**Product:** servo electric cylinder, catalogue size 80

**Who needs it**
- Small workshops and machine builders who press, lift and clamp, and want programmable force and position without compressed air or hydraulics. They order from our catalogue and fit it themselves.

**Performance**
- Stroke 200 mm.
- Lifts 500 kg along the rod at 150 mm/s; short presses up to 9.8 kN.
- Light-load approach at 220 mm/s.
- Holds 500 kg with the power off.
- Repeats within ±0.05 mm and knows its position after a power cut.
- The rod turns no more than ±1°.
- Duty: press and lift cycles, one shift a day. The customer's own guide carries side loads.

**Fits with**
- Customer's plate: 52 mm locating bore, four M10 screws on 90 x 35 mm.
- Customer's tool: female M24 x 2 thread.
- Servo drive in the customer's cabinet: 220 V, 1 kW, 80 mm motor frame, plug-in cables.
- Optional drop-in cylinder switches, 5 x 4.6 mm.

**Size and mass**
- Retracted, at most 550 mm long including the tool thread, and 140 x 225 mm across.
- At most 15 kg, so that one person can fit it.

**Environment and care**
- Indoors, 5 to 40 °C, workshop dust, no washing down.
- Any mounting direction.
- Greasing without dismantling.

**Business**
- 600 a year.
- Middle of the market: cost matters, but not ahead of thrust and accuracy.
- We are a general machine-building firm with turning, milling, sheet-metal and assembly shops. Outside suppliers cast, forge, mould, extrude, print, grind, cut gears, weld, heat-treat and plate, and catalogue houses supply drives, bearings and fasteners.

The designer's answer:

**What 500 kg asks of 1 kW**

Lifting 500 kg takes 4,905 N. At 150 mm/s that is 736 W at the rod, so the drive train may lose only a quarter of the motor's power. A trapezoidal screw would hold the load by itself, but at about 35% efficiency it needs 2.1 kW. I take a ball screw, at 85% with the belt, and put a brake in the motor.

An 80-frame motor of 1 kW gives 3.18 N m at 3,000 rpm. On a 25 x 5 screw driven 1:1, the lift needs 4,905 x 0.005 / (2π x 0.85) = 4.6 N m, which is too much. A 2:1 reduction lifts easily, but reaches only 208 mm/s at the motor's limit of 5,000 rpm. At 1.5:1 the lift takes 3.06 N m, the rated thrust is 5.1 kN at 167 mm/s, and 4,500 rpm gives 250 mm/s. The 9.8 kN press takes 6.1 N m, for short periods.

**Keeping it under 550 mm**

With the motor in line, the 422 mm from bearing block to rod tip plus a 163 mm motor make 585 mm before there is any coupling. So the motor stands beside the barrel, and the reduction costs nothing extra, because a belt is needed anyway. Stock AT5 pulleys of 24 and 36 teeth with a 340 mm belt set the shafts 94.5 mm apart, which leaves 18.5 mm between motor and barrel. At peak thrust the belt carries 6.1 / 0.0191 = 320 N over about eleven teeth, each 25 mm wide.

The motor slides 3 mm each way in the mounting plate to tension the belt. Square nuts in pockets under the plate let its four screws be tightened from above.

**Where the thrust goes**

Two 7204 B angular-contact bearings, back to back, take thrust both ways. Pressing pushes the screw rearwards, so the load lands on the bearing retainer and its six M5 screws. Tightened to 2.5 N m they clamp with about 2.5 / (0.2 x 0.005) = 2.5 kN each, or 15 kN together, so 9.8 kN does not open the joint. Four M8 screws at each barrel end then carry 2.45 kN each, 67 MPa on 36.6 mm².

At full stroke the screw is pressed over 223 mm. Its core is 22.7 mm, and even as a free column it buckles only near 135 kN. An acetal support on its far end runs inside the rod and keeps it from whipping.

The rod is a C45 tube, 40 outside and 30 inside. Its weakest section is the thread relief at the piston, 33.6 over 30 mm: 180 mm², so 55 MPa if it pulls 9.8 kN. When pushing, its shoulder bears on the piston directly.

**A round rod that must not turn**

The nut tries to turn the rod with 4.8 N m at rated thrust. A square or splined rod would resist that, but a round one is easy to grind, chrome and seal. I put a rib inside the barrel instead, 12 mm wide, and let it run in an acetal block in the piston. The flank force is 4.8 / 0.028 = 170 N on about 40 x 3.4 mm, or 1.2 MPa, greased. The play is 0.3 mm in the channel and up to 0.39 mm between the guide strips and the bore.

The piston is aluminium so that it does not short its ring magnet. Standard T-slots in the barrel's sides take the switches.

**Making 600 a year**

The barrel has one section from end to end: 63 bore, rib, switch slots and four screw ports. That suits an extruded and drawn 6063 profile, about 186 m a year. Boring and slotting a solid bar would waste most of it. The ends are then bored to 64 mm, which removes the rib where the spigots enter.

Cover, plate, block and flange are milled or turned from 6061 and anodised. Castings would need patterns or dies, and the same seats would still have to be machined. This asks for pocket corners that a stout cutter can follow and for seats that can be cut in one set-up. Bush, retainer, rod end and plugs are turned. The pulley flanges are laser-cut stainless sheet, and the two buffers are die-cut rubber.

I buy the motor with brake and encoder, the ground C5 screw with its preloaded nut, and the bearings, pulleys, belt and seals.

**Cables, grease and air**

The wiring ends at three keyed sockets on the motor, for power, brake and encoder. No cable moves with the rod.

A plug in the front flange opens the way to the rod bush. Behind a second plug, in the barrel's back, a pointed nozzle reaches the ball nut's nipple with the rod 100 mm out, and the wear block's channel at 68 mm. A filtered breather in the bearing block lets the barrel breathe.

**Putting it together**

Seal, bearings and retainer go into the block first. The screw, already carrying nut and piston, passes through and is locked. Tip support, rod and rod end follow, then the barrel slides over the piston. The rod end's collar is 38 mm, so the finished front flange passes over it. Mounting plate, pulleys, motor and belt come next. The cover closes with four screws from above, and for a belt change that cover and the lower pulley flange come off and the motor screws are loosened.

**Against the brief**

- Stroke: met, 200 mm with 5 mm spare at each end.
- 500 kg at 150 mm/s: to be tested. It lifts at 167 mm/s if the drive train keeps its 85%. Only 4% of rated torque is left, so acceleration uses the motor's overload range.
- Approach: met, 250 mm/s for the 220 asked, with up to 3.4 kN.
- 9.8 kN press: to be tested. The screws' 67 MPa and the rod's 55 MPa are under yield, at least 210 MPa for stainless screws and about 300 for C45, but fatigue and the M8 preload must be worked out and the nut's static rating must be confirmed.
- Holding 500 kg: missed, because a broken belt drops it. While the belt is whole the motor's brake holds it: without friction the load puts 2.6 N m on a 4 N m brake.
- Repeatability: to be tested, belt stretch included.
- Position after a power cut: met by the multi-turn encoder, while the cell in its cable lasts.
- Rod turning: not yet shown. New and at drawn sizes it is (0.15 + 0.195) / 28, or ±0.7°. Up to ±1° that leaves 0.14 mm for the rib's width and twist, whose tolerances must be agreed with the extruder; wear is to be tested.
- Size: met as drawn, 488 of 550 mm retracted and 120 x 200 of 140 x 225 mm across, without the cable plugs. Mass: met as drawn, about 12 of 15 kg on the estimate. Both are to be checked again with the screw brake.
- Plate and tool interfaces: met with four 11 mm holes on 90 x 35 mm, an M24 x 2 thread and a 52 mm boss, which still needs a sliding-fit tolerance. Drive interface: the motor matches at 220 V, 1 kW and 80 mm, but the customer must say whether the drive reads its encoder; the screw brake and its sensor still need a plug-in cable.
- Switches: they fit the slots, 5.3 mm wide at the mouth and 4.7 mm deep; switching is to be tested.
- Dust, temperature and mounting direction: to be tested.
- Greasing: met for bush, nut and wear block, through the two plugs. The screw's bearings have no grease port, so the life of their first filling is to be tested.
- One-shift duty: to be tested. Screw and bearing life depend on the customer's thrust cycle. Under a constant 4.9 kN a 7204 B, rated at about 14 kN, lasts (14 / (0.57 x 4.9))³ = 126 million turns, or about 1,000 hours of running at 2,000 rpm. A daily shift can use that up within a year, so the buyer must state the cycle; if it is too hard, larger bearings must go in.
- Cost: not costed; to be worked out at 600 a year before release.

These weak spots stay open:
- The drive must limit the motor to 6.1 N m, since nothing mechanical does. The manual must give this setting and the buyer confirm it.
- The buffers are meant for thrust, which squeezes the rear one by an estimated 4 of its 10 mm, and a slow overrun, not a crash at full speed. The energy of a crash must be worked out and the buffers sized for it.
- If power fails while 500 kg is going down at 150 mm/s, I estimate about 30 mm of run-on, still to be tested. Before release, the screw brake asked for in the next point must shorten this stop as well. The manual states the distance that remains, over which the customer's guard must keep hands clear.
- The brake acts through the belt, so a broken belt drops the load. Nobody may work under it without a separate catch. Before release, a second, spring-applied brake must go on the screw itself, with a belt-break sensor that drops it, within the 62 mm and 3 kg still in hand. Without friction the load puts 4,905 x 0.005 / 2π = 3.9 N m on the screw, and stopping it takes more. Still to be worked out are the brake's torque and reaction time, and with them how far the load drops first; its seat on the screw's end; its room in the cover, which is 78 mm wide inside; and how the belt is then changed. The model still lacks this screw brake, its sensor and their cable.
- The brake does not hold the peak thrust, which puts 5.2 N m on it without friction. The manual must cap the held load at 500 kg.
- Behind the switch slots the barrel wall is 1.6 mm, 1.1 mm at the end sockets and 0.6 mm at their chamfered mouths. The extruder must confirm that his tolerances allow this, or the profile must grow.

design.py (build123d, millimetres) builds the pieces and their assembly, and ends with product, the parts list, where each made piece names the folder of its shop programs. Its other words: bodies: what moves as one, the first standing still; joins: how the copies of a body hold; joints: a tree, each at 0 in the pose drawn; flexible: thin and springy; stops: copies that meet at the end of a range; couples: gears, screws, belts and cables; cables: drawn only; order: each copy with the way it comes from, and how far; show: about six seconds of the product at work; in_place: wound, tied or threaded where it sits; yearly: how many are made in a year; spec: the ratings, loads, sizes and flows of such a product; drives: what moves each axis; tools: tool points with their payload; unit: two parts of one bought reducer or screw. Part 1 of 2:

FILE: design.py
"""Folded servo electric cylinder, size 80: 1 kW motor with brake, 1.5:1 toothed belt, 25 x 5 ball screw, 200 mm stroke."""

import math

from build123d import *


# The stack, from the floor up
cover_h, plate_t, block_h, barrel_l, flange_t = 50, 16, 25, 310, 25
stroke, spare = 200, 5  # working stroke, and free travel to each buffer
rod_out = 9  # how far the rod stands out of its home position
edge, lead_in = 0.5, 1  # broken edges; chamfers of threads and spigots
seat_play, spigot_play = 0.04, 0.1  # off a shaft or spigot that slides into its seat

# Metric screws: pitch, clearance hole, head diameter, key size
PITCH = {2: 0.4, 4: 0.7, 5: 0.8, 6: 1, 8: 1.25, 10: 1.5}
CLEAR = {2: 2.4, 4: 4.5, 5: 5.5, 6: 6.6, 8: 9}
HEAD = {2: 3.8, 4: 7, 5: 8.5, 6: 10, 8: 13}
KEY = {2: 1.5, 4: 3, 5: 4, 6: 5, 8: 6}
TAP_DRILL = {4: 3.3, 5: 4.2, 6: 5, 8: 6.8}
dowel_d, dowel_l = 3, 8  # ISO 2338
dowel_tight, dowel_free = 2.98, 3.1  # reamed for the press fit, drilled for the mating piece
dowel_in, dowel_room = 5, 4  # pressed-in length, depth of the mating hole

# Toothed belt AT5-340 on stock pulleys with the AT5 groove of ISO 17396
belt_pitch, belt_teeth, motor_teeth, screw_teeth = 5, 68, 24, 36
belt_ratio = screw_teeth / motor_teeth
belt_w, belt_back, belt_tooth_h, belt_tooth_tip, belt_flank = 25, 1.5, 1.2, 2.5, 25
groove_h, groove_floor, groove_root_r, groove_tip_r = 1.1, 2.7, 0.4, 0.7  # the belt's teeth seat on the grooves' floors
cord_rise, pulley_w = 0.6, 27  # the cords run so far above a pulley's rim
motor_pitch_r, screw_pitch_r = (teeth * belt_pitch / (2 * math.pi) for teeth in (motor_teeth, screw_teeth))
belt_run = (belt_teeth - (motor_teeth + screw_teeth) / 2) * belt_pitch / 2
centres = round(belt_run - (screw_pitch_r - motor_pitch_r) ** 2 / (2 * belt_run), 1)
hub_d, hub_l, set_screw, set_screw_l = 34, 11, 5, 5
guard_d, guard_bore, guard_t = 62, 16.3, 2  # the screw pulley's flanges
cap_washer_d, cap_washer_t, end_screw, end_screw_l = 22, 5, 6, 16
spanner_d, spanner_free, spanner_span, spanner_depth = 4, 4.3, 27, 6  # a pin spanner holds the pulley while its screw is tightened
spanner_holes = [(0, side * spanner_span / 2) for side in (1, -1)]

# Belt housing
housing_w, housing_l, housing_r = 94, 200, 6
housing_front = housing_l - housing_w / 2
housing_y = housing_w / 2 - housing_l / 2
cover_wall, cover_floor, cover_pocket_r = 8, 7, 12
cover_screw, cover_screw_l, cover_tap, cover_drill = 6, 20, 13, 17  # lengths
cover_holes = [(sx * (housing_w / 2 - housing_r), housing_y + sy * (housing_l / 2 - housing_r)) for sy in (-1, 1) for sx in (-1, 1)]
cover_dowels = [(s * (housing_w - cover_wall) / 2, housing_y) for s in (-1, 1)]
notch_w, notch_h, notch_r = 13, 6.5, 6.5
recess_w, recess_l, recess_h, recess_r = 82, 87, 2, 4.5
tension = 3  # the motor slides so far each way
pilot_room, pilot_depth, pulley_window = 70.2, 3.5, 52
nut_pocket_w, nut_pocket_run, nut_pocket_h = 10.3, 15, 7  # hold the motor nuts against turning
bolt_pocket_w, bolt_pocket_r, bolt_pocket_h = 73, 8.5, 8.5  # sinks the barrel bolts above the belt
edge_screw, edge_tap, edge_drill, edge_sink, edge_span = 4, 6, 8.5, 5, 124  # for the tensioning jig, cable clips and a bonding lug

# Barrel; its ends have the ISO 15552 pattern of a 63 bore
barrel_w, tie_square, tie_screw = 72, 56.5, 8
lobe_r = (barrel_w - tie_square) / 2
tie_holes = [(sx * tie_square / 2, sy * tie_square / 2) for sx, sy in ((1, 1), (-1, 1), (-1, -1), (1, -1))]
panel_w, valley_h, valley_r = 40, 3.5, 0.6
slot_span, slot_mouth, slot_w, slot_lip, slot_h = 27, 5.3, 6.4, 1.2, 4.7  # standard T-slots, for drop-in cylinder switches of 5 x 4.6
slot_ease = 0.5  # cut corners at the slots' floors
bore_d, rib_w, rib_tip = 63, 12, 26  # the bore is drawn to H11, as cylinder tube is; the rib keeps the piston from turning
socket_d, socket_h, socket_lead, tie_tap = 64, 16, 1.5, 22  # machined ends
ramp_d = 2 * (rib_tip - edge)  # the sockets end in a 45 degree ramp for the guide strips
tie_dowel = (18.5, 30.5)  # clocks block and flange on the barrel
plate_dowel = (-tie_dowel[0], tie_dowel[1])  # clocks the plate on the block
rear_bolt_l, front_bolt_l = 50, 35
oring_d, oring_cord = 60, 2
oring_root, oring_groove_w, oring_from = 60.8, 2.7, 3.5

# Brass plugs
plug_head_d, plug_head_h, plug_slot_w, plug_slot_h = 10, 2, 1.2, 1.2
plug_thread, plug_pitch, plug_l, plug_neck_d, plug_neck_l, plug_lead_in = 8, 1, 6.5, 6.6, 1.5, 0.7  # the thread of a DIN 71412 grease nipple; its core passes a pointed nozzle
port_d, port_tap, port_drill = 10.5, 10, 11.5  # depths
breather_l, breather_d, vent_tap, vent_drill, passage_d = 5, 2.5, 9, 11, 3

# Bearing block and the 7204 B pair
bearing_d, bearing_bore, bearing_w = 47, 20, 14
ball_d, ball_count, inner_high, inner_low, outer_high, outer_low = 7.9, 11, 30.8, 27.6, 37, 40.4
retainer_d, retainer_t, retainer_nose, retainer_bore = 65, 8, 2, 39
retainer_gap = 0.8  # its flange stays off the block, so that its nose clamps even a pair that is 2 x 0.25 narrow (ISO 492)
retainer_lip_d, locknut_room_d, locknut_room_h = 29, 34, 4.5  # a gap seal round the spacer keeps grease off the belt
retainer_pcd, retainer_screw, retainer_screw_l, retainer_tap, retainer_drill = 56, 5, 20, 14, 17
bearing_top = retainer_nose + 2 * bearing_w
ring_relief = 1
lip_seal_d, lip_seal_h, block_neck_d, block_neck_h = 35, 5, 26, 2
buffer_seat, pilot_edge = 1, 0.3  # the rear buffer sits on a pilot, the front one in a recess
buffer_pad = bearing_top + ring_relief + lip_seal_h + block_neck_h
block_top = buffer_pad + buffer_seat
rear_buffer_d, rear_buffer_bore, rear_buffer_t = 40, 28, 10  # 90 Shore A: the peak thrust squeezes it by 4
head_relief = 2  # the face round the pad lies lower, so that the nut's screw heads stay 6 off it when the nut meets the buffer
vent_x = 27
spacer_d, spacer_bore, spacer_t, spacer_edge = 28, 20.1, 7, 0.3
locknut_d, locknut_h, locknut_pitch, locknut_slot_w, locknut_slot_h = 32, 9, 1, 4, 2  # KMK 4

# Ball screw 25 x 5 with a DIN 69051 form B nut
screw_d, lead = 25, 5
track_d, track_r, track_from = 26, 1.65, 12  # the balls' track; it starts above the lip seal's land
nut_d, nut_l, nut_flange_d, nut_flange_t, nut_flats, nut_pcd = 40, 43, 62, 10, 48, 51
nut_screw, nut_screw_l, nut_tap, nut_drill = 6, 20, 12, 16
nut_angles = (0, 45, 135, 180, 225, 315)
nipple_thread, nipple_l, nipple_tap, nipple_drill = 6, 5.5, 7, 8.5  # a funnel nipple in the nut's lubrication port
nipple_d, nipple_h, funnel_d, funnel_h, nipple_way, nipple_slot = 8, 1.2, 5, 2, 2, 0.8  # its collar passes under the barrel's rib
return_w, return_l, return_floor, return_top = 6, 13, 14, 18.5
seat_d, seat_key, seat_key_l, seat_key_sunk, seat_keyway_to = 16, 5, 22, 3, 10.3  # DIN 6885
seat_tap, seat_drill = 15, 19
tip_d, tip_thread, tip_thread_l = 15, 10, 16
support_d, support_l, support_air_d, support_air_pcd = 29.7, 16, 2.5, 24
support_play, support_float = 0.1, 0.3  # it floats on its journal, and the nut tightens on steel
tip_washer_d, tip_washer_bore, tip_washer_t, tip_nut_af, tip_nut_h, tip_nut_collar = 20, 10.5, 2, 16, 8.4, 3

# Piston, of aluminium so that it doesn't short the magnet
piston_d, piston_l, piston_pilot = 62, 54, 4
piston_seat = nut_l - nut_flange_t + 1
strip_d, strip_t, strip_w, strip_z = 62.8, 1.55, 9.7, (3, 36)
strip_groove_w = strip_w + 0.2
magnet_d, magnet_root, magnet_w = 61.5, 56, 5
wear_w, wear_l, wear_r, wear_floor, wear_top, wear_z = 20, 46, 3.5, 23, 30, piston_l / 2  # it runs greased, at 1.2 MPa under the rated thrust
wear_tight, rib_play, rib_room, wear_edge = 0.08, 0.3, 0.7, 1.2  # in its pocket, beside the rib, under the rib, and the chamfer that clears the bore
ring_gap = wear_w + 1  # the ends of strips and magnet lie against the wear block, which keeps their gaps on the rib
way_w, way_floor = 15, 25  # one way clears the rib, the other lets air pass
flare_w, flare_l = 1.5, 3  # the mouths of the ways and of the wear block's channel lead the rib in

# Rod and rod end
rod_d, rod_play = 40, 0.1  # the play leaves room for the chrome
rod_l, rod_bore = 270, 30
rod_thread, rod_thread_l, fine_pitch, relief_l, relief_h = 36, 15, 1.5, 3, 1.2  # both tube threads are stronger than the wall behind them
rod_air_d, rod_air_z = 3, 24
stub_thread, stub_l, stub_tap = 32, 20, 23
collar_d, collar_h, collar_flats, collar_turn = 38, 16, 30, -30
nose_thread, nose_pitch, nose_l, nose_neck_d, nose_neck_l, nose_lead_in = 24, 2, 38, 21.3, 4, 1.3
jam_af, jam_h, jam_up = 36, 12, 16  # thin nut M24 x 2, and its height over the collar; it stays loose until it locks the user's tool

# Front flange
flange_w, flange_d, flange_corner = 120, 75, 7
boss_d, boss_h = 52, 2
mount_d, mount_x, mount_y = 11, 90, 35
mount_holes = [(sx * mount_x / 2, sy * mount_y / 2) for sx, sy in ((1, 1), (-1, 1), (-1, -1), (1, -1))]
sink_d, sink_h = 14, 8.5
front_spigot = 10
front_buffer_d, front_buffer_bore, front_buffer_t = 55, 42, 4  # 90 Shore A: the peak thrust squeezes it by 1 of the 3 that stand free
bush_d, bush_l, bush_tight, grease_groove_w, grease_groove_h = 46, 27, 0.05, 4, 0.8
bush_bore = rod_d + 0.03  # pressing closes it to the rod's nominal size
bush_stop_d, wiper_d, wiper_h, wiper_lip_d = 41, 48, 5, 44

# Servo motor; its face is the usual one of an 80 frame: pilot 70, bolt circle 90, shaft 19
motor_w, motor_flange_t, motor_flange_r, motor_flat, motor_hollow, motor_hollow_r = 80, 12, 7, 52, 26, 6
motor_body_l, motor_shield_t, motor_cap_h = 133, 6, 24
motor_pcd, motor_screw = 90, 6
motor_pilot_d, motor_pilot_h, motor_screw_l, motor_nut_af, motor_nut_h = 70, 3, 25, 10, 5  # DIN 557 square nuts bridge the slots
motor_holes = [(motor_pcd / 2 * math.cos(math.radians(a)), motor_pcd / 2 * math.sin(math.radians(a))) for a in (45, 135, 225, 315)]
shaft_d, shaft_l, shaft_shoulder, shaft_key, shaft_key_l, shaft_key_sunk, shaft_keyway_to = 19, 35, 4, 6, 25, 3.5, 12.3  # DIN 6885
shaft_key_z = -(shaft_l + shaft_shoulder) / 2
cap_screw, cap_screw_at, cap_notch_w, cap_notch_h = 4, (35, 19), 9, 4.5
cap_groove_w, cap_groove_step, cap_groove_h, cap_groove_down = 2, 4, 0.8, 11
badge_w, badge_l, badge_t = 11, 60, 0.5
motor_panel, motor_panel_z, motor_panel_h = 24, 80, 0.5
stator_d, stator_bore, stator_z, stator_l, winding_h, stator_slots = 72, 42, 26, 46, 6, 12
motor_front_bearing, motor_rear_bearing = (25, 52, 15), (15, 35, 11)  # 6205 and 6202
winding_d, winding_bore, air_gap, slot_opening, rotor_shoulder = 66, 47, 0.5, 2, 5
brake_d, brake_bore, brake_z, brake_l, disc_d, disc_t, armature_t, disc_gap = 60, 24, 102, 31, 48, 4, 3, 0.2
cap_wall, lead_window_h, shield_hub, shield_lip, post_d = 3, 7, 4, 2, 3
earth_stud, earth_stud_l, earth_stud_angle = 4, 4, 45
encoder_d, encoder_z, encoder_t, code_disc_d, code_disc_t, code_gap, code_shaft = 44, 150, 1.6, 32, 2, 1, 9
encoder_chip, encoder_plug, encoder_plug_x = (9, 9, 1.2), (5, 12, 3.5), 14
protector, protector_at = (6, 4, 3), (21, -18)  # the thermal protector, tied on the winding
winding_top = stator_z + stator_l + winding_h
# Sockets: height of the centre, base (width, height, thickness), shell (width, height, reach), pins (in a row, rows, diameter, pitch), how far its screws stand off the centre's height
power_socket = (85, (45, 22, 5), (34, 19, 14), (4, 1, 2, 6.5), 0)
brake_socket = (116, (26, 24, 5), (15, 8, 10), (4, 1, 1, 2.4), 9.5)
encoder_socket = (153, (26, 20, 4), (16, 12, 13), (3, 2, 1, 2.4), 0)
sockets = (power_socket, brake_socket, encoder_socket)
socket_screw, socket_screw_l, socket_screw_edge, socket_tap = 2, 8, 2.4, 6
socket_wall, dust_cap_wall, dust_cap_l, dust_cap_notch = 1.5, 1, 3, 7
socket_key, pin_back, earth_lead, barrier_t = 1.5, 2.5, 2, 1  # the earth pin makes first, and ribs part the power pins
catch_w, catch_l, catch_h, catch_from = 14, 4, 1.5, 6.5  # for the power plug's latch

# Heights in the product
z_plate = cover_h
z_block = z_plate + plate_t
z_barrel = z_block + block_h
z_flange = z_barrel + barrel_l
z_motor = z_block - recess_h
z_pulley = z_motor - shaft_shoulder - hub_l - pulley_w
z_retainer = z_block - retainer_gap - retainer_t
z_bearings = z_block + retainer_nose
z_shoulder = z_block + bearing_top
z_rear_buffer = z_block + buffer_pad
z_nut = z_rear_buffer + rear_buffer_t + spare + rod_out
z_piston = z_nut + nut_flange_t
z_rod = z_piston + piston_l - piston_pilot - rod_thread_l
z_collar = z_rod + rod_l
z_bush = z_flange - front_spigot + buffer_seat
z_support = z_rod - rod_out + stroke + spare + lead_in
z_tip_washer = z_support + support_l + support_float
z_seat_end = z_pulley - guard_t + edge
z_seat_top = z_pulley + pulley_w + guard_t
z_tip = z_collar + collar_h + nose_l
nozzle_z = z_nut + nut_flange_t / 2 - rod_out + stroke / 2 - z_barrel

ON = (Align.CENTER, Align.CENTER, Align.MIN)
UNDER = (Align.CENTER, Align.CENTER, Align.MAX)


def polar(radius, angle):
    return radius * math.cos(math.radians(angle)), radius * math.sin(math.radians(angle))


retainer_holes = [polar(retainer_pcd / 2, 30 + 60 * k) for k in range(6)]
nut_holes = [polar(nut_pcd / 2, a) for a in nut_angles]
support_holes = [polar(support_air_pcd / 2, 120 * k) for k in range(3)]
edge_holes = [((0, -housing_front, plate_t / 2), (0, -1, 0))] + [((sx * housing_w / 2, housing_y + sy * edge_span / 2, plate_t / 2), (sx, 0, 0)) for sx in (-1, 1) for sy in (-1, 1)]


def section(*corners):
    """The half section of a round piece, from (diameter, height) corners."""
    with BuildSketch(Plane.XZ) as half:
        with BuildLine():
            Polyline(*[(d / 2, z) for d, z in corners], close=True)
        make_face()
    return half.sketch


def faces_at(z, points, up=1):
    """A place for a hole at each point of the face at height z, which looks up (1) or down (-1)."""
    return Locations(*[Plane((x, y, z), z_dir=(0, 0, up)) for x, y in points])


def tapped_hole(size, thread_depth, drill_depth):
    Cylinder(size / 2, thread_depth, align=UNDER, mode=Mode.SUBTRACT)
    Cylinder(TAP_DRILL[size] / 2, drill_depth, align=UNDER, mode=Mode.SUBTRACT)


def plug_port(thread_depth, drill_depth):
    for d, depth in ((port_d, plug_head_h), (plug_thread, thread_depth), (plug_thread - plug_pitch, drill_depth)):
        Cylinder(d / 2, depth, align=UNDER, mode=Mode.SUBTRACT)


def spigot(length):
    """Corners of a spigot for the barrel's socket with its O-ring groove, from its root outward."""
    d = socket_d - spigot_play
    return [(d, 0), (d, oring_from), (oring_root, oring_from), (oring_root, oring_from + oring_groove_w), (d, oring_from + oring_groove_w), (d, length - lead_in), (d - 2 * lead_in, length)]


def ring(outside, bore, height, break_edges=0.0):
    with BuildPart() as part:
        with BuildSketch():
            Circle(outside / 2)
            Circle(bore / 2, mode=Mode.SUBTRACT)
        extrude(amount=height)
        if break_edges:
            chamfer(part.edges().filter_by(GeomType.CIRCLE), break_edges)
    return part.part


# Fixed pieces


def housing_outline():
    with BuildSketch() as outline:
        with Locations((0, housing_y)):
            RectangleRounded(housing_w, housing_l, housing_r)
    return outline.sketch


def make_belt_cover():
    with BuildPart() as cover:
        extrude(housing_outline(), amount=cover_h)
        with BuildSketch(Plane.XY.offset(cover_floor)):
            with Locations((0, housing_y)):
                RectangleRounded(housing_w - 2 * cover_wall, housing_l - 2 * cover_wall, cover_pocket_r)
        extrude(amount=cover_h, mode=Mode.SUBTRACT)
        levels = cover.edges().group_by(Axis.Z)
        chamfer(levels[0] + levels[-1], edge)
        with faces_at(cover_h, cover_holes):
            tapped_hole(cover_screw, cover_tap, cover_drill)
        with faces_at(cover_h, cover_dowels):
            Hole(dowel_tight / 2, dowel_in + 1)
    return cover.part


def make_mounting_plate():
    with BuildPart() as plate:
        extrude(housing_outline(), amount=plate_t)
        chamfer(plate.edges().filter_by(Plane.XY), edge)
        # Notches for the cover screws
        with BuildSketch(Plane.XY.offset(plate_t)):
            with Locations((0, housing_y)):
                with GridLocations(housing_w, housing_l, 2, 2):
                    RectangleRounded(2 * notch_w, 2 * notch_w, notch_r)
        extrude(amount=-notch_h, mode=Mode.SUBTRACT)
        with faces_at(plate_t, cover_holes):
            Hole(CLEAR[cover_screw] / 2)
        # The motor's slideway
        top = Plane((0, -centres, plate_t))
        with BuildSketch(top):
            RectangleRounded(recess_w, recess_l, recess_r)
        extrude(amount=-recess_h, mode=Mode.SUBTRACT)
        with BuildSketch(top):
            SlotCenterToCenter(2 * tension, pilot_room, rotation=90)
        extrude(amount=-recess_h - pilot_depth, mode=Mode.SUBTRACT)
        with BuildSketch(top):
            SlotCenterToCenter(2 * tension, pulley_window, rotation=90)
            with Locations(*motor_holes):
                SlotCenterToCenter(2 * tension, CLEAR[motor_screw], rotation=90)
        extrude(amount=-plate_t, mode=Mode.SUBTRACT)
        with BuildSketch(Plane((0, -centres, 0))):
            with Locations(*motor_holes):
                SlotCenterToCenter(nut_pocket_run, nut_pocket_w, rotation=90)
        extrude(amount=nut_pocket_h, mode=Mode.SUBTRACT)
        # The barrel's seat
        with BuildSketch():
            RectangleRounded(bolt_pocket_w, bolt_pocket_w, bolt_pocket_r)
        extrude(amount=bolt_pocket_h, mode=Mode.SUBTRACT)
        with faces_at(plate_t, [(0, 0)]):
            CounterSinkHole(retainer_d / 2, retainer_d / 2 + edge, counter_sink_angle=90)
        with faces_at(plate_t, tie_holes):
            Hole(CLEAR[tie_screw] / 2)
        with faces_at(plate_t, [plate_dowel]):
            Hole(dowel_free / 2, dowel_room)
        with faces_at(0, cover_dowels, -1):
            Hole(dowel_free / 2, dowel_room)
        with Locations(*[Plane(at, z_dir=out) for at, out in edge_holes]):
            CounterSinkHole(edge_screw / 2, edge_sink / 2, edge_tap, 90)
            Hole(TAP_DRILL[edge_screw] / 2, edge_drill)
    return plate.part


def make_bearing_block():
    seal_top, face = buffer_pad - block_neck_h, buffer_pad - head_relief
    with BuildPart() as block:
        with BuildSketch():
            RectangleRounded(barrel_w, barrel_w, lobe_r)
        extrude(amount=block_h)
        # Spigot, with the buffer's pad and pilot
        revolve(section((0, block_h), *[(d, block_h + z) for d, z in spigot(face - block_h)], (rear_buffer_d, face), (rear_buffer_d, buffer_pad), (rear_buffer_bore, buffer_pad),
                        (rear_buffer_bore, block_top - pilot_edge), (rear_buffer_bore - 2 * pilot_edge, block_top), (0, block_top)), Axis.Z)
        # Seats of the bearing pair and the lip seal
        revolve(section((0, 0), (bearing_d + 2 * edge, 0), (bearing_d, edge), (bearing_d, bearing_top), (retainer_bore, bearing_top),
                        (retainer_bore, bearing_top + ring_relief), (lip_seal_d + 2 * edge, bearing_top + ring_relief), (lip_seal_d, bearing_top + ring_relief + edge),
                        (lip_seal_d, seal_top), (block_neck_d, seal_top), (block_neck_d, block_top), (0, block_top)), Axis.Z, mode=Mode.SUBTRACT)
        with faces_at(block_h, tie_holes):
            Hole(CLEAR[tie_screw] / 2)
        with faces_at(0, retainer_holes, -1):
            tapped_hole(retainer_screw, retainer_tap, retainer_drill)
        with Locations((*plate_dowel, 0), (*tie_dowel, block_h)):
            Hole(dowel_tight / 2, dowel_in + 1)
        # The barrel breathes through this port
        with Locations(Plane((barrel_w / 2, 0, block_h / 2), z_dir=(1, 0, 0))):
            plug_port(vent_tap, vent_drill)
        with faces_at(face, [(vent_x, 0)]):
            Hole(passage_d / 2, face - block_h / 2)
    return block.part


def barrel_profile():
    half, corner = barrel_w / 2, tie_square / 2
    floor = half - valley_h
    foot = corner - math.sqrt(lobe_r**2 - (floor - corner) ** 2)
    with BuildSketch() as profile:
        with BuildLine():
            for turn in range(4):
                at = lambda x, y: Vector(x, y).rotate(Axis.Z, 90 * turn)
                Polyline(at(floor, -foot), at(half, -panel_w / 2), at(half, panel_w / 2), at(floor, foot))
                ThreePointArc(at(floor, foot), at(corner, corner) + at(*polar(lobe_r, 45)), at(foot, floor))
        make_face()
        # Two switch slots in each side face
        for side in (1, -1):
            for y in (slot_span / 2, -slot_span / 2):
                flank = [(half + 1, slot_mouth / 2), (half - slot_lip, slot_mouth / 2), (half - slot_lip, slot_w / 2), (half - slot_h + slot_ease, slot_w / 2), (half - slot_h, slot_w / 2 - slot_ease)]
                outline = [(side * x, y + side * w) for x, w in flank + [(x, -w) for x, w in reversed(flank)]]
                Polygon(*outline, align=None, mode=Mode.SUBTRACT)
        Circle(bore_d / 2, mode=Mode.SUBTRACT)
        with Locations((0, rib_tip)):
            Rectangle(rib_w, half - rib_tip - 1, align=(Align.CENTER, Align.MIN))
        fillet(profile.vertices().filter_by(lambda v: abs(min(abs(v.X), abs(v.Y)) - foot) < 0.01 or abs(min(abs(v.X), abs(v.Y)) - panel_w / 2) < 0.01 or abs(abs(v.X) - rib_w / 2) < 0.01), valley_r)
        with Locations(*tie_holes):
            Circle(TAP_DRILL[tie_screw] / 2, mode=Mode.SUBTRACT)
    return profile.sketch


barrel_socket = [(socket_d + 2 * edge, 0), (socket_d, socket_lead), (socket_d, socket_h), (ramp_d, socket_h + (socket_d - ramp_d) / 2)]


def make_barrel():
    with BuildPart() as barrel:
        extrude(barrel_profile(), amount=barrel_l)
        for z, up in ((0, -1), (barrel_l, 1)):
            revolve(section(*[(d, z - up * depth) for d, depth in [(0, 0), *barrel_socket, (0, barrel_socket[-1][1])]]), Axis.Z, mode=Mode.SUBTRACT)
            with faces_at(z, tie_holes, up):
                Hole(tie_screw / 2, tie_tap)
            with faces_at(z, [tie_dowel], up):
                Hole(dowel_free / 2, dowel_room)
        # A grease gun's pointed nozzle reaches through the rib: to the ball nut's nipple at half stroke
        with Locations(Plane((0, barrel_w / 2, nozzle_z), z_dir=(0, 1, 0))):
            plug_port(barrel_w / 2 - rib_tip, barrel_w / 2 - rib_tip)
    return barrel.part


def make_front_flange():
    seat, top = buffer_seat - front_spigot, flange_t + boss_h
    with BuildPart() as flange:
        with BuildSketch() as outline:
            Rectangle(flange_w, flange_d)
            chamfer(outline.vertices(), flange_corner)
        extrude(amount=flange_t)
        chamfer(flange.edges().filter_by(Plane.XY), edge)
        revolve(section((0, flange_t), (boss_d, flange_t), (boss_d, top - edge), (boss_d - 2 * edge, top), (0, top)), Axis.Z)
        revolve(section((0, 0), *[(d, -z) for d, z in spigot(front_spigot)], (0, -front_spigot)), Axis.Z)
        # Seats of the buffer, the bush and the wiper
        revolve(section((0, -front_spigot), (front_buffer_d, -front_spigot), (front_buffer_d, seat), (bush_d + 2 * edge, seat), (bush_d, seat + edge),
                        (bush_d, seat + bush_l), (bush_stop_d, seat + bush_l), (bush_stop_d, flange_t - wiper_h), (wiper_d, flange_t - wiper_h),
                        (wiper_d, flange_t), (wiper_lip_d, flange_t), (wiper_lip_d, top), (0, top)), Axis.Z, mode=Mode.SUBTRACT)
        with faces_at(flange_t, tie_holes):
            CounterBoreHole(CLEAR[tie_screw] / 2, sink_d / 2, sink_h)
        with faces_at(flange_t, mount_holes):
            Hole(mount_d / 2)
        with faces_at(0, [tie_dowel], -1):
            Hole(dowel_tight / 2, dowel_in + 1)
        # Grease point of the bush
        with Locations(Plane((0, -flange_d / 2, flange_t / 2), z_dir=(0, -1, 0))):
            plug_port(port_tap, port_drill)
            Hole(passage_d / 2, flange_d / 2)
    return flange.part


grease_z = z_flange + flange_t / 2 - z_bush


def make_rod_bush():
    """Grease reaches the rod by a groove outside, two holes and a groove inside"""
    d, low, high = bush_d + bush_tight, grease_z - grease_groove_w / 2, grease_z + grease_groove_w / 2
    with BuildPart() as bush:
        revolve(section((bush_bore + 2 * edge, 0), (d, 0), (d, bush_l - edge), (d - 2 * edge, bush_l), (bush_bore, bush_l), (bush_bore, edge)), Axis.Z)
        revolve(section((d, low), (d, high), (bush_d - 2 * grease_groove_h, high), (bush_d - 2 * grease_groove_h, low)), Axis.Z, mode=Mode.SUBTRACT)
        with Locations((0, 0, grease_z)):
            Cylinder(rod_d / 2 + grease_groove_h, grease_groove_w, mode=Mode.SUBTRACT)
            Cylinder(passage_d / 2, d + 2, rotation=(90, 0, 0), mode=Mode.SUBTRACT)
    return bush.part


def make_bearing_retainer():
    d, nose, top = retainer_d - 2 * seat_play, bearing_d - 2 * seat_play, z_bearings - z_retainer
    with BuildPart() as retainer:
        revolve(section((locknut_room_d + 2 * edge, 0), (d - 2 * edge, 0), (d, edge), (d, retainer_t), (nose, retainer_t), (nose, top - edge), (nose - 2 * edge, top),
                        (retainer_bore, top), (retainer_bore, top - ring_relief), (retainer_lip_d, top - ring_relief), (retainer_lip_d, locknut_room_h),
                        (locknut_room_d, locknut_room_h), (locknut_room_d, edge)), Axis.Z)
        with faces_at(retainer_t, retainer_holes):
            Hole(CLEAR[retainer_screw] / 2)
    return retainer.part


def slotted_plug(length):
    with BuildPart() as plug:
        revolve(section((0, -length), (plug_thread - 2 * plug_lead_in, -length), (plug_thread, plug_lead_in - length), (plug_thread, -plug_neck_l), (plug_neck_d, -plug_neck_l),
                        (plug_neck_d, 0), (plug_head_d, 0), (plug_head_d, plug_head_h), (0, plug_head_h)), Axis.Z)
        with Locations((0, 0, plug_head_h)):
            Box(plug_head_d + 1, plug_slot_w, plug_slot_h, align=UNDER, mode=Mode.SUBTRACT)
    return plug.part


def make_grease_plug():
    return slotted_plug(plug_l)


def make_vent_plug():
    with BuildPart() as plug:
        add(slotted_plug(breather_l))
        Hole(breather_d / 2)  # its porous filter is left out
    return plug.part


def make_rear_buffer():
    return ring(rear_buffer_d, rear_buffer_bore, rear_buffer_t)


def make_front_buffer():
    return ring(front_buffer_d, front_buffer_bore, front_buffer_t)


# Pieces that travel with the rod


def flared_channel(width, length, plane):
    """The floor of a channel along the plane's y, with a lead-in at both ends."""
    flank = [(width / 2 + flare_w, -length / 2), (width / 2, flare_l - length / 2), (width / 2, length / 2 - flare_l), (width / 2 + flare_w, length / 2)]
    with BuildSketch(plane) as floor:
        Polygon(*flank, *[(-x, -y) for x, y in flank], align=None)
    return floor.sketch


def make_piston():
    shoulder, root = piston_l - piston_pilot, strip_d - 2 * strip_t
    with BuildPart() as piston:
        revolve(section((nut_d + 2 * edge, 0), (piston_d - 2 * lead_in, 0), (piston_d, lead_in), (piston_d, piston_l - lead_in), (piston_d - 2 * lead_in, piston_l),
                        (rod_d + 2 * edge, piston_l), (rod_d, piston_l - edge), (rod_d, shoulder), (rod_thread, shoulder), (rod_thread, piston_seat), (nut_d, piston_seat), (nut_d, edge)), Axis.Z)
        for d, z, w in [(root, z, strip_groove_w) for z in strip_z] + [(magnet_root, wear_z - magnet_w / 2, magnet_w)]:
            revolve(section((d, z), (piston_d, z), (piston_d, z + w), (d, z + w)), Axis.Z, mode=Mode.SUBTRACT)
        with faces_at(0, nut_holes, -1):
            tapped_hole(nut_screw, nut_tap, nut_drill)
        for side in (1, -1):
            extrude(flared_channel(way_w, piston_l, Plane((0, side * way_floor, piston_l / 2), x_dir=(1, 0, 0), z_dir=(0, side, 0))), amount=piston_d / 2, mode=Mode.SUBTRACT)
        with BuildSketch(Plane((0, wear_floor, wear_z), x_dir=(1, 0, 0), z_dir=(0, 1, 0))):
            RectangleRounded(wear_w, wear_l, wear_r)
        extrude(amount=piston_d / 2, mode=Mode.SUBTRACT)
    return piston.part


def make_wear_block():
    with BuildPart() as block:
        with BuildSketch():
            RectangleRounded(wear_w + wear_tight, wear_l + wear_tight, wear_r + wear_tight / 2)
        extrude(amount=wear_top - wear_floor)
        chamfer(block.edges().group_by(Axis.Z)[-1], wear_edge)
        chamfer(block.edges().group_by(Axis.Z)[0], edge)
        extrude(flared_channel(rib_w + rib_play, wear_l + wear_tight, Plane.XY.offset(rib_tip - rib_room - wear_floor)), amount=wear_top, mode=Mode.SUBTRACT)
    return block.part


def make_rod():
    d, neck, run_out = rod_d - rod_play, rod_thread - 2 * relief_h, rod_l - stub_tap
    with BuildPart() as rod:
        revolve(section((rod_bore + 2 * edge, 0), (rod_thread - 2 * lead_in, 0), (rod_thread, lead_in), (rod_thread, rod_thread_l - relief_l), (neck, rod_thread_l - relief_l), (neck, rod_thread_l),
                        (d, rod_thread_l), (d, rod_l - edge), (d - 2 * edge, rod_l), (stub_thread + 2 * edge, rod_l), (stub_thread, rod_l - edge), (stub_thread, run_out),
                        (stub_thread + edge, run_out), (stub_thread + edge, run_out - relief_l), (rod_bore, run_out - relief_l), (rod_bore, edge)), Axis.Z)
        # Air holes
        with Locations((0, 0, rod_air_z)):
            Cylinder(rod_air_d / 2, rod_d + 2, rotation=(90, 0, 0), mode=Mode.SUBTRACT)
    return rod.part


def make_rod_end():
    neck, top, tip = stub_thread - 2 * relief_h, collar_h + nose_l, nose_lead_in
    with BuildPart() as end:
        revolve(section((0, -stub_l), (stub_thread - 2 * lead_in, -stub_l), (stub_thread, lead_in - stub_l), (stub_thread, -relief_l), (neck, -relief_l), (neck, 0),
                        (collar_d - 2 * edge, 0), (collar_d, edge), (collar_d, collar_h - edge), (collar_d - 2 * edge, collar_h), (nose_neck_d, collar_h),
                        (nose_neck_d, collar_h + nose_neck_l), (nose_thread, collar_h + nose_neck_l), (nose_thread, top - tip), (nose_thread - 2 * tip, top), (0, top)), Axis.Z)
        # Spanner flats
        with Locations((collar_d / 2, 0, -edge), (-collar_d / 2, 0, -edge)):
            Box(collar_d - collar_flats, collar_d, collar_h + 2 * edge, align=ON, mode=Mode.SUBTRACT)
    return end.part


def split_ring(outside, bore, width, gap):
    with BuildPart() as part:
        add(ring(outside, bore, width))
        Box(gap, outside, width, align=(Align.CENTER, Align.MIN, Align.MIN), mode=Mode.SUBTRACT)
    return part.part


def make_guide_strip():
    return split_ring(strip_d, strip_d - 2 * strip_t, strip_w, ring_gap)


def make_ring_magnet():
    return split_ring(magnet_d, magnet_root, magnet_w - 0.2, ring_gap)


nipple_seat = Plane((0, nut_flats / 2, nut_flange_t / 2), x_dir=(1, 0, 0), z_dir=(0, 1, 0))
return_planes = [Plane((*polar(return_floor, 120 * k - 90), nut_flange_t + 2 * lead + k * 4 * lead / 3), x_dir=(0, 0, 1), z_dir=(*polar(1, 120 * k - 90), 0)) for k in range(3)]


def make_ball_nut():
    with BuildPart() as nut:
        with BuildSketch():
            Circle(nut_flange_d / 2)
            Rectangle(nut_flange_d, nut_flats, mode=Mode.INTERSECT)
        extrude(amount=nut_flange_t)
        Cylinder((nut_d - seat_play) / 2, nut_l, align=ON)
        chamfer(nut.edges().group_by(Axis.Z)[-1], edge)
        Hole(screw_d / 2 + 0.05)
        with faces_at(0, nut_holes):
            Hole(CLEAR[nut_screw] / 2)
        # Lubrication port, and the pockets of the three ball returns
        with Locations(nipple_seat):
            tapped_hole(nipple_thread, nipple_tap, nipple_drill)
            Hole(passage_d / 2, nut_flats / 2)
        with BuildSketch(*return_planes):
            SlotOverall(return_l, return_w, rotation=45)
        extrude(amount=nut_d / 2, mode=Mode.SUBTRACT)
    return nut.part


def make_grease_nipple():
    """DIN 3405 funnel; its ball and spring are left out"""
    with BuildPart() as nipple:
        revolve(section((nipple_way, -nipple_l), (nipple_thread - 2 * edge, -nipple_l), (nipple_thread, edge - nipple_l), (nipple_thread, 0), (nipple_d, 0),
                        (nipple_d, nipple_h), (funnel_d, nipple_h), (nipple_way, nipple_h - funnel_h)), Axis.Z)
        with Locations((0, 0, nipple_h)):
            Box(nipple_d + 1, nipple_slot, nipple_slot, align=UNDER, mode=Mode.SUBTRACT)
    return nipple.part


def make_ball_return():
    with BuildPart() as insert:
        with BuildSketch():
            SlotOverall(return_l, return_w, rotation=45)
        extrude(amount=return_top - return_floor)
    return insert.part


# Pieces that turn


def keyseat(shaft, key, length, sunk, z):
    """The sketch of a DIN 6885 keyseat's floor, on the +x side of a shaft."""
    with BuildSketch(Plane((shaft / 2 - sunk, 0, z), x_dir=(0, 0, 1), z_dir=(1, 0, 0))) as floor:
        SlotOverall(length, key)
    return floor.sketch


def make_ball_screw():
    """Its origin is the shoulder that bears on the bearing pair."""
    end, step, top = z_seat_end - z_shoulder, z_seat_top - z_shoulder, z_support - z_shoulder
    d, journal = seat_d - seat_play / 2, z_tip_washer - z_shoulder
    with BuildPart() as track:
        with BuildLine() as one_turn:
            Helix(lead, lead, track_d / 2)
        with BuildSketch(Plane.XZ):
            with Locations((track_d / 2, 0)):
                Circle(track_r)
        sweep(path=one_turn.wire(), is_frenet=True)
    with BuildPart() as screw:
        revolve(section((0, end), (d - 2 * edge, end), (d, end + edge), (d, step), (bearing_bore - 2 * edge, step), (bearing_bore, step + edge), (bearing_bore, 0),
                        (screw_d - 2 * edge, 0), (screw_d, edge), (screw_d, top - edge), (screw_d - 2 * edge, top), (tip_d - support_play, top), (tip_d - support_play, journal - edge),
                        (tip_d - 2 * edge, journal), (tip_thread, journal), (tip_thread, journal + tip_thread_l - lead_in), (tip_thread - 2 * lead_in, journal + tip_thread_l), (0, journal + tip_thread_l)), Axis.Z)
        with Locations(*[Location((0, 0, z), (0, 0, 45)) for z in range(track_from, round(top) + 1, lead)]):
            add(track.part, mode=Mode.SUBTRACT)
        extrude(keyseat(seat_d, seat_key, seat_key_l, seat_key_sunk, z_pulley + pulley_w / 2 - z_shoulder), amount=seat_key, mode=Mode.SUBTRACT)
        with faces_at(end, [(0, 0)], -1):
            tapped_hole(end_screw, seat_tap, seat_drill)
    return screw.part


def make_tip_support():
    with BuildPart() as support:
        add(ring(support_d, tip_d, support_l, edge))
        with faces_at(support_l, support_holes):
            Hole(support_air_d / 2)
    return support.part


def make_bearing_spacer():
    return ring(spacer_d, spacer_bore, spacer_t, spacer_edge)


def pulley_outline(teeth, pitch_r):
    rim = pitch_r - cord_rise
    floor, mouth = rim - groove_h, groove_floor / 2 + (groove_h + edge) * math.tan(math.radians(belt_flank))
    with BuildSketch() as outline:
        Circle(rim)
        with PolarLocations(floor, teeth):
            Polygon((0, -groove_floor / 2), (groove_h + edge, -mouth), (groove_h + edge, mouth), (0, groove_floor / 2), align=None, mode=Mode.SUBTRACT)
        roots = outline.vertices().filter_by(lambda v: math.hypot(v.X, v.Y) < rim - groove_h / 2)
        fillet(roots, groove_root_r)
        tips = outline.vertices().filter_by(lambda v: abs(math.hypot(v.X, v.Y) - rim) < 0.001)
        fillet(tips, groove_tip_r)
    return outline.sketch


def keyed_bore(bore, key, keyway_to, length):
    for z, up in ((0, -1), (length, 1)):
        with faces_at(z, [(0, 0)], up):
            CounterSinkHole(bore / 2, bore / 2 + edge, length, 90)
    Box(keyway_to, key + seat_play, length, align=(Align.MIN, Align.CENTER, Align.MIN), mode=Mode.SUBTRACT)


def make_screw_pulley():
    with BuildPart() as pulley:
        extrude(pulley_outline(screw_teeth, screw_pitch_r), amount=pulley_w)
        keyed_bore(seat_d, seat_key, seat_keyway_to, pulley_w)
        with faces_at(0, spanner_holes, -1):
            Hole(spanner_d / 2, spanner_depth)
    return pulley.part


set_screw_z, set_screw_angles = pulley_w + hub_l / 2, (0, 90)


def make_motor_pulley():
    with BuildPart() as pulley:
        extrude(pulley_outline(motor_teeth, motor_pitch_r), amount=pulley_w)
        Cylinder(hub_d / 2, pulley_w + hub_l, align=ON)
        chamfer(pulley.edges().group_by(Axis.Z)[-1], edge)
        keyed_bore(shaft_d, shaft_key, shaft_keyway_to, pulley_w + hub_l)
        with Locations(*[Plane((*polar(hub_d / 2, a), set_screw_z), z_dir=(*polar(1, a), 0)) for a in set_screw_angles]):
            Hole(set_screw / 2, hub_d / 2)
    return pulley.part


def make_pulley_flange():
    with BuildPart() as flange:
        add(ring(guard_d, guard_bore, guard_t))
        with faces_at(guard_t, spanner_holes):
            Hole(spanner_free / 2)
    return flange.part


def make_pulley_washer():
    return ring(cap_washer_d, CLEAR[end_screw], cap_washer_t, edge)


belt_lean = math.degrees(math.asin((screw_pitch_r - motor_pitch_r) / centres))


def belt_loop(out):
    """The area inside the belt's cords, grown by out."""
    large, small = screw_pitch_r + out, motor_pitch_r + out
    with BuildSketch() as loop:
        with BuildLine():
            round_screw = CenterArc((0, 0), large, -belt_lean, 180 + 2 * belt_lean)
            round_motor = CenterArc((0, -centres), small, 180 + belt_lean, 180 - 2 * belt_lean)
            Line(round_screw @ 1, round_motor @ 0)
            Line(round_motor @ 1, round_screw @ 0)
        make_face()
    return loop.sketch


def belt_tooth_place(k):
    """On the cords, k pitches from the far side of the screw pulley along the +x run (or the -x run, if k < 0); x points outward."""
    side, along, left = math.copysign(1, k), abs(k) * belt_pitch, (belt_teeth / 2 - abs(k)) * belt_pitch
    on_screw = min(along, screw_pitch_r * math.radians(90 + belt_lean))
    if left < motor_pitch_r * math.radians(90 - belt_lean):
        return Pos(0, -centres) * Rot(0, 0, side * math.degrees(left / motor_pitch_r) - 90) * Pos(motor_pitch_r, 0)
    return Rot(0, 0, 90 - side * math.degrees(on_screw / screw_pitch_r)) * Pos(screw_pitch_r, side * (on_screw - along))


def make_belt():
    tip = -cord_rise - groove_h
    web, root = tip + belt_tooth_h, belt_tooth_tip / 2 + (belt_tooth_h + edge) * math.tan(math.radians(belt_flank))
    with BuildPart() as belt:
        with BuildSketch():
            add(belt_loop(web + belt_back))
            add(belt_loop(web), mode=Mode.SUBTRACT)
            with Locations(*[belt_tooth_place(k - belt_teeth // 2) for k in range(belt_teeth)]):
                Polygon((web + edge, -root), (web + edge, root), (tip, belt_tooth_tip / 2), (tip, -belt_tooth_tip / 2), align=None)
        extrude(amount=belt_w)
    return belt.part


# The servo motor, bought whole; its origin is the middle of its face


def motor_outline():
    half = motor_w / 2
    corner = [Vector(half, motor_flat / 2), Vector(motor_hollow, motor_hollow), Vector(motor_flat / 2, half)]
    with BuildSketch() as outline:
        Polygon(*[p.rotate(Axis.Z, 90 * k) for k in range(4) for p in corner], align=None)
        fillet(outline.vertices().filter_by(lambda v: abs(abs(v.X) - abs(v.Y)) < 0.01), motor_hollow_r)
        fillet(outline.vertices().filter_by(lambda v: max(abs(v.X), abs(v.Y)) > half - 0.01), 2)
    return outline.sketch


def cap_screw_places(hand):
    return [Rot(0, 0, 90 * k) * Pos(cap_screw_at[0], hand * cap_screw_at[1]) for k in range(4)]


def side_of_motor(z):
    return Plane((motor_w / 2, 0, z), x_dir=(0, 1, 0), z_dir=(1, 0, 0))


def socket_holes(socket):
    return [(side * (socket[1][0] / 2 - socket_screw_edge), -side * socket[4]) for side in (1, -1)]


def socket_seat(socket, z=0):
    """The window for a socket's leads and the holes for its screws, in a piece that starts at height z."""
    seat = side_of_motor(socket[0] - z)
    with BuildSketch(seat) as window:
        SlotOverall(socket[2][0] - 2 * socket_wall, lead_window_h)
    return window.sketch, [seat.location * Pos(x, y) for x, y in socket_holes(socket)]


z_cap = motor_body_l + motor_shield_t
motor_l = z_cap + motor_cap_h


def make_motor_housing():
    bore, outside, width = motor_front_bearing
    with BuildPart() as housing:
        with BuildSketch():
            RectangleRounded(motor_w, motor_w, motor_flange_r)
        extrude(amount=motor_flange_t)
        extrude(motor_outline(), amount=motor_body_l)
        chamfer(housing.edges().group_by(Axis.Z)[-1], edge)
        Cylinder(motor_pilot_d / 2, motor_pilot_h, align=UNDER)
        revolve(section((0, -motor_pilot_h), (bore, -motor_pilot_h), (bore, motor_pilot_h), (outside, motor_pilot_h),
                        (outside, motor_pilot_h + width), (stator_d, motor_pilot_h + width), (stator_d, motor_body_l), (0, motor_body_l)), Axis.Z, mode=Mode.SUBTRACT)
        with faces_at(motor_flange_t, motor_holes):
            Hole(CLEAR[motor_screw] / 2, motor_flange_t)
        for window, screws in (socket_seat(power_socket), socket_seat(brake_socket)):
            extrude(window, amount=-motor_w / 4, mode=Mode.SUBTRACT)
            with Locations(*screws):
                Hole(socket_screw / 2, socket_tap)
        with Locations(Plane((*polar(stator_d / 2 + 1, earth_stud_angle), power_socket[0]), z_dir=(*polar(-1, earth_stud_angle), 0))):
            Cylinder(earth_stud / 2, earth_stud_l + 1, align=ON)
        with BuildSketch(Plane((-motor_w / 2, 0, motor_panel_z), x_dir=(0, 1, 0), z_dir=(1, 0, 0))):
            RectangleRounded(motor_panel, motor_panel, 1, rotation=45)
        extrude(amount=motor_panel_h, mode=Mode.SUBTRACT)
    return housing.part


def make_motor_end_shield():
    bore, outside, width = motor_rear_bearing
    with BuildPart() as shield:
        extrude(motor_outline(), amount=motor_shield_t)
        chamfer(shield.edges().group_by(Axis.Z)[-1], edge)
        Cylinder(outside / 2 + shield_hub, width + shield_lip, align=ON)
        Cylinder(outside / 2, width, align=ON, mode=Mode.SUBTRACT)
        Hole(outside / 2 - shield_hub)
        with Locations(*[Pos(0, 0, motor_shield_t) * p for p in cap_screw_places(-1)]):
            add(cap_head_screw(cap_screw, motor_shield_t / 2))
        # Posts of the encoder board
        with PolarLocations(encoder_d / 2 - post_d + 1, 3, 60):
            Cylinder(post_d / 2, encoder_z - motor_body_l, align=ON)
    return shield.part


def make_encoder_cap():
    with BuildPart() as cap:
        extrude(motor_outline(), amount=motor_cap_h)
        chamfer(cap.edges().group_by(Axis.Z)[-1], edge)
        Cylinder(stator_d / 2 - cap_wall, motor_cap_h - cap_wall, align=ON, mode=Mode.SUBTRACT)
        # Notches for the cap's own screws above, and for those of the end shield below
        for hand, z in ((1, motor_cap_h - cap_notch_h), (-1, 0)):
            with BuildSketch(Plane.XY.offset(z)):
                with Locations(*[p * Pos(cap_notch_w / 2, 0) for p in cap_screw_places(hand)]):
                    SlotCenterToCenter(cap_notch_w, cap_notch_w - 1)
            extrude(amount=cap_notch_h, mode=Mode.SUBTRACT)
        with Locations(*[Pos(0, 0, motor_cap_h - cap_notch_h) * p for p in cap_screw_places(1)]):
            add(cap_head_screw(cap_screw, motor_shield_t / 2))
        for x in (-cap_groove_step, 0, cap_groove_step):
            with Locations((x, -motor_w / 2, motor_cap_h)):
                Box(cap_groove_w, motor_w - badge_l - 1, cap_groove_h, align=(Align.CENTER, Align.MIN, Align.MAX), mode=Mode.SUBTRACT)
                Box(cap_groove_w, cap_groove_h, cap_groove_down, align=(Align.CENTER, Align.MIN, Align.MAX), mode=Mode.SUBTRACT)
        window, screws = socket_seat(encoder_socket, z_cap)
        extrude(window, amount=-motor_w / 4, mode=Mode.SUBTRACT)
        with Locations(*screws):
            Hole(socket_screw / 2, socket_tap)
    return cap.part


def make_motor_badge():
    with BuildPart() as badge:
        Box(badge_w, badge_l, badge_t, align=ON)
    return badge.part


def make_motor_stator():
    with BuildPart() as stator:
        add(ring(stator_d, stator_bore, stator_l))
        with PolarLocations(stator_bore / 2, stator_slots):
            Box(2 * slot_opening, slot_opening, stator_l, align=ON, mode=Mode.SUBTRACT)
        with Locations((0, 0, -winding_h)):
            add(ring(winding_d, winding_bore, stator_l + 2 * winding_h, winding_h / 4))
        with Locations((*protector_at, stator_l + winding_h)):
            Box(*protector, align=ON)
    return stator.part


def make_motor_rotor():
    """Shaft with its magnet core, the brake's friction disc and the encoder's code disc"""
    (front, _, front_w), (rear, _, rear_w) = motor_front_bearing, motor_rear_bearing
    steps = [  # diameter, and the height at which it ends
        (shaft_d - seat_play / 2, -shaft_shoulder), (front - 1, motor_pilot_h), (front, motor_pilot_h + front_w), (front + rotor_shoulder, stator_z),
        (stator_bore - 2 * air_gap, stator_z + stator_l), (rear + rotor_shoulder, brake_z + armature_t), (disc_d, brake_z + armature_t + disc_t),
        (rear + rotor_shoulder, motor_body_l), (rear, motor_body_l + rear_w), (code_shaft, encoder_z - code_gap - code_disc_t), (code_disc_d, encoder_z - code_gap)]
    starts = [-shaft_l] + [z for _, z in steps]
    with BuildPart() as rotor:
        revolve(section((0, -shaft_l), *[corner for (d, z), start in zip(steps, starts) for corner in ((d, start), (d, z))], (0, starts[-1])), Axis.Z)
        chamfer(rotor.edges().group_by(Axis.Z)[0], edge)
        extrude(keyseat(shaft_d, shaft_key, shaft_key_l, shaft_key_sunk, shaft_key_z), amount=shaft_key, mode=Mode.SUBTRACT)
    return rotor.part


def make_motor_brake():
    """Coil, armature and counter plate round the friction disc"""
    with BuildPart() as brake:
        add(ring(brake_d, brake_bore, brake_l))
        with Locations((0, 0, armature_t - disc_gap)):
            Cylinder(disc_d / 2 + 1, disc_t + 2 * disc_gap, align=ON, mode=Mode.SUBTRACT)
    return brake.part


def make_encoder_board():
    with BuildPart() as board:
        Cylinder(encoder_d / 2, encoder_t, align=ON)
        with Locations((0, 0, encoder_t)):
            Box(*encoder_chip, align=ON)
        with Locations((encoder_plug_x, 0, encoder_t)):
            Box(*encoder_plug, align=ON)
    return board.part


def sealed_bearing(bore, outside, width):
    with BuildPart() as bearing:
        add(ring(outside, bore, width))
        with Locations((0, 0, -width + edge), (0, 0, width - edge)):
            add(ring(outside - 7, bore + 7, width), mode=Mode.SUBTRACT)
    return bearing.part


def pin_places(socket):
    in_row, rows, _, step = socket[3]
    return [((k - (in_row - 1) / 2) * step, (row - (rows - 1) / 2) * step) for row in range(rows) for k in range(in_row)]


def motor_socket(socket):
    """Base, keyed shell and pins; z points away from the motor."""
    _, (base_w, base_h, base_t), (w, h, reach), (_, _, pin_d, _), _ = socket
    with BuildPart() as part:
        with BuildSketch():
            RectangleRounded(base_w, base_h, 2)
        extrude(amount=base_t)
        with BuildSketch():
            RectangleRounded(w, h, 1.5)
        extrude(amount=reach)
        with BuildSketch(Plane.XY.offset(base_t)) as room:
            Rectangle(w - 2 * socket_wall, h - 2 * socket_wall)
            chamfer(room.vertices().group_by(Axis.Y)[-1], socket_key)
        extrude(amount=reach, mode=Mode.SUBTRACT)
        with Locations(*pin_places(socket)):
            Cylinder(pin_d / 2, reach - pin_back, align=ON)
        with faces_at(base_t, socket_holes(socket)):
            Hole(CLEAR[socket_screw] / 2)
    return part.part


def make_power_socket():
    """U, V, W and earth, 4.5 apart through air (IEC 60664-1)."""
    (_, h, reach), (in_row, _, pin_d, step) = power_socket[2:4]
    with BuildPart() as socket:
        add(motor_socket(power_socket))
        with Locations(pin_places(power_socket)[-1]):
            Cylinder(pin_d / 2, reach - pin_back + earth_lead, align=ON)
        with GridLocations(step, 0, in_row - 1, 1):
            Box(barrier_t, h - socket_wall, reach - pin_back, align=ON)
        with BuildSketch(Plane.YZ):
            with Locations((h / 2, catch_from)):
                Polygon((0, 0), (catch_h, 0), (catch_h, catch_l / 4), (0, catch_l), align=None)
        extrude(amount=catch_w / 2, both=True)
    return socket.part


def dust_cap(socket):
    w, h, _ = socket[2]
    with BuildPart() as cap:
        with BuildSketch(Plane.XY.offset(dust_cap_wall)):
            RectangleRounded(w + 2 * dust_cap_wall, h + 2 * dust_cap_wall, 1.5)
        extrude(amount=-dust_cap_l)
        with BuildSketch():
            RectangleRounded(w, h, 1.5)
        extrude(amount=-dust_cap_l, mode=Mode.SUBTRACT)
    return cap.part


def make_brake_dust_cap():
    """As wide as the socket's base, with a notch round each of its screws."""
    (base_w, base_h, base_t), (w, h, reach) = brake_socket[1:3]
    with BuildPart() as cap:
        with BuildSketch(Plane.XY.offset(dust_cap_wall)):
            RectangleRounded(base_w, base_h, 2)
            with Locations((base_w / 2, -base_h / 2), (-base_w / 2, base_h / 2)):
                RectangleRounded(2 * dust_cap_notch, 2 * dust_cap_notch, 2, mode=Mode.SUBTRACT)
        extrude(amount=base_t - reach - dust_cap_wall)
        with BuildSketch():
            RectangleRounded(w, h, 1.5)
        extrude(amount=-reach, mode=Mode.SUBTRACT)
    return cap.part


# Standard parts


def cap_head_screw(size, length):
    """ISO 4762"""
    with BuildPart() as screw:
        revolve(section((0, -length), (0.8 * size, -length), (size, 0.1 * size - length), (size, 0), (HEAD[size], 0), (HEAD[size], 0.9 * size), (HEAD[size] - 0.2 * size, size), (0, size)), Axis.Z)
        with BuildSketch(Plane.XY.offset(size)):
            RegularPolygon(KEY[size] / 2, 6, major_radius=False)
        extrude(amount=-0.55 * size, mode=Mode.SUBTRACT)
    return screw.part


def make_set_screw():
    """ISO 4026"""
    with BuildPart() as screw:
        Cylinder(set_screw / 2, set_screw_l, align=UNDER)
        chamfer(screw.edges().group_by(Axis.Z)[0], 0.6)
        with BuildSketch():
            RegularPolygon(set_screw / 4, 6, major_radius=False)
        extrude(amount=-set_screw_l / 2, mode=Mode.SUBTRACT)
    return screw.part

def hex_nut(size, across_flats, height):
    corner = across_flats / math.cos(math.radians(30))
    drop = (corner - across_flats) / 2 * math.tan(math.radians(30))
    with BuildPart() as nut:
        with BuildSketch():
            RegularPolygon(across_flats / 2, 6, major_radius=False)
        extrude(amount=height)
        revolve(section((size, 0), (across_flats - 1, 0), (corner + 0.1, drop + 0.3), (corner + 0.1, height - drop - 0.3), (across_flats - 1, height), (size, height)), Axis.Z, mode=Mode.INTERSECT)
    return nut.part


def make_motor_nut():
    """DIN 557; its flat side is at the top."""
    with BuildPart() as nut:
        Box(motor_nut_af, motor_nut_af, motor_nut_h, align=ON)
        revolve(section((motor_screw, 0), (motor_nut_af, 0), (1.5 * motor_nut_af, 1.5), (1.5 * motor_nut_af, motor_nut_h), (motor_screw, motor_nut_h)), Axis.Z, mode=Mode.INTERSECT)
    return nut.part


def make_tip_nut():
    """ISO 7040"""
    with BuildPart() as nut:
        add(hex_nut(tip_thread, tip_nut_af, tip_nut_h))
        revolve(section((tip_thread, tip_nut_h), (tip_nut_af - 1, tip_nut_h), (tip_nut_af - 3, tip_nut_h + tip_nut_collar), (tip_thread, tip_nut_h + tip_nut_collar)), Axis.Z)
    return nut.part


def make_locknut():
    with BuildPart() as nut:
        add(ring(locknut_d, bearing_bore, locknut_h, edge))
        with PolarLocations(locknut_d / 2, 4, 45):
            Box(2 * locknut_slot_h, locknut_slot_w, locknut_h, align=ON, mode=Mode.SUBTRACT)
        # Sockets of its grub screws, which press an insert on the thread
        with BuildSketch(*[Plane((*polar(locknut_d / 2, a), locknut_h / 3), z_dir=(*polar(1, a), 0)) for a in (0, 120, 240)]):
            RegularPolygon(1, 6, major_radius=False)
        extrude(amount=-2.5, mode=Mode.SUBTRACT)
    return nut.part


race_r = (bearing_d + bearing_bore) / 4


def make_bearing_inner_ring():
    """Its high shoulder is at z = 0."""
    with BuildPart() as inner:
        revolve(section((bearing_bore, 0), (inner_high, 0), (inner_high, bearing_w / 2), (inner_low, bearing_w / 2), (inner_low, bearing_w), (bearing_bore, bearing_w)), Axis.Z)
        with Locations((0, 0, bearing_w / 2)):
            Torus(race_r, ball_d / 2 + 0.03, mode=Mode.SUBTRACT)
    return inner.part


def make_bearing_outer_ring():
    """With its balls and cage; its high shoulder is at the top."""
    with BuildPart() as outer:
        revolve(section((outer_low, 0), (bearing_d, 0), (bearing_d, bearing_w), (outer_high, bearing_w), (outer_high, bearing_w / 2 + 1), (outer_low, bearing_w / 2 - 1)), Axis.Z)
        with Locations((0, 0, bearing_w / 2)):
            with PolarLocations(race_r, ball_count):
                Sphere(ball_d / 2)
        with Locations((0, 0, bearing_w / 2 - 1.5)):
            add(ring(2 * race_r + 1.5, 2 * race_r - 1.5, 3))
    return outer.part


def make_lip_seal():
    with BuildPart() as seal:
        revolve(section((lip_seal_d - 3, 0), (lip_seal_d, 0), (lip_seal_d, lip_seal_h), (screw_d + 1, lip_seal_h), (screw_d, 1.5), (screw_d, 1), (screw_d + 3, 1), (screw_d + 3, lip_seal_h - 1.5), (lip_seal_d - 3, lip_seal_h - 1.5)), Axis.Z)
    return seal.part


def make_rod_wiper():
    d, top = rod_d - rod_play, wiper_h + boss_h - edge
    with BuildPart() as wiper:
        revolve(section((d, 0), (d + 3, 0), (d + 4, 2), (d + 5, 0), (wiper_d, 0), (wiper_d, wiper_h), (wiper_lip_d - 1, wiper_h), (d + 1.5, top), (d, top), (d, top - 1), (d + 1.5, wiper_h - 1), (d + 1.5, 2), (d, 1)), Axis.Z)
    return wiper.part


def make_o_ring():
    with BuildPart() as o_ring:
        Torus((oring_d + oring_cord) / 2, oring_cord / 2)
    return o_ring.part


def make_dowel():
    with BuildPart() as dowel:
        Cylinder(dowel_d / 2, dowel_l, align=ON)
        chamfer(dowel.edges().filter_by(GeomType.CIRCLE), 0.3)
    return dowel.part


def feather_key(shaft, key, length, sunk):
    with BuildPart() as part:
        extrude(keyseat(shaft, key, length, sunk, 0), amount=key)
    return part.part


motor_at = Location((0, -centres, z_motor))
FLIP = Rotation(180, 0, 0)

if __name__ == "__main__":
    dowel, o_ring, grease_plug, guide_strip, pulley_flange = make_dowel(), make_o_ring(), make_grease_plug(), make_guide_strip(), make_pulley_flange()
    inner_ring, outer_ring, grub, ball_return = make_bearing_inner_ring(), make_bearing_outer_ring(), make_set_screw(), make_ball_return()
    cover_bolt, motor_bolt, nut_bolt = cap_head_screw(cover_screw, cover_screw_l), cap_head_screw(motor_screw, motor_screw_l), cap_head_screw(nut_screw, nut_screw_l)
    rear_bolt, front_bolt = cap_head_screw(tie_screw, rear_bolt_l), cap_head_screw(tie_screw, front_bolt_l)
    retainer_bolt, motor_nut = cap_head_screw(retainer_screw, retainer_screw_l), make_motor_nut()
    socket_bolt = cap_head_screw(socket_screw, socket_screw_l)
    bearing_places = [Location((0, 0, z_bearings)), Location((0, 0, z_shoulder)) * FLIP]
    on_side = lambda socket, out=0: motor_at * side_of_motor(socket[0]).offset(out).location
    grub_tips = (shaft_d / 2 - shaft_key_sunk + shaft_key, (shaft_d - seat_play / 2) / 2)
    assembly = Compound(children=[
        Location((0, 0, 0)) * make_belt_cover(),  # Belt cover-1
        Location((0, 0, z_plate)) * make_mounting_plate(),  # Mounting plate-1
        Location((0, 0, z_block)) * make_bearing_block(),  # Bearing block-1
        Location((0, 0, z_barrel)) * make_barrel(),  # Barrel-1
        Location((0, 0, z_flange)) * make_front_flange(),  # Front flange-1
        Location((0, 0, z_bush)) * make_rod_bush(),  # Rod bush-1
        Location((0, 0, z_flange + flange_t - wiper_h)) * make_rod_wiper(),  # Rod wiper-1
        Location((0, 0, z_bush - front_buffer_t)) * make_front_buffer(),  # Front buffer-1
        Location((0, 0, z_rear_buffer)) * make_rear_buffer(),  # Rear buffer-1
        Location((0, 0, z_barrel + oring_from + oring_groove_w / 2)) * o_ring,  # O-ring-1
        Location((0, 0, z_flange - oring_from - oring_groove_w / 2)) * o_ring,  # O-ring-2
        Location((0, 0, z_shoulder + ring_relief)) * make_lip_seal(),  # Lip seal-1
        *[place * outer_ring for place in bearing_places],  # Bearing outer ring
        *[place * inner_ring for place in bearing_places],  # Bearing inner ring
        Location((0, 0, z_retainer)) * make_bearing_retainer(),  # Bearing retainer-1
        *[Location((x, y, z_retainer)) * FLIP * retainer_bolt for x, y in retainer_holes],  # Retainer screw
        *[Location((x, y, z_plate + bolt_pocket_h)) * FLIP * rear_bolt for x, y in tie_holes],  # Rear bolt
        *[Location((x, y, z_flange + flange_t - sink_h)) * front_bolt for x, y in tie_holes],  # Front bolt
        *[Location((x, y, z_block - notch_h)) * cover_bolt for x, y in cover_holes],  # Cover screw
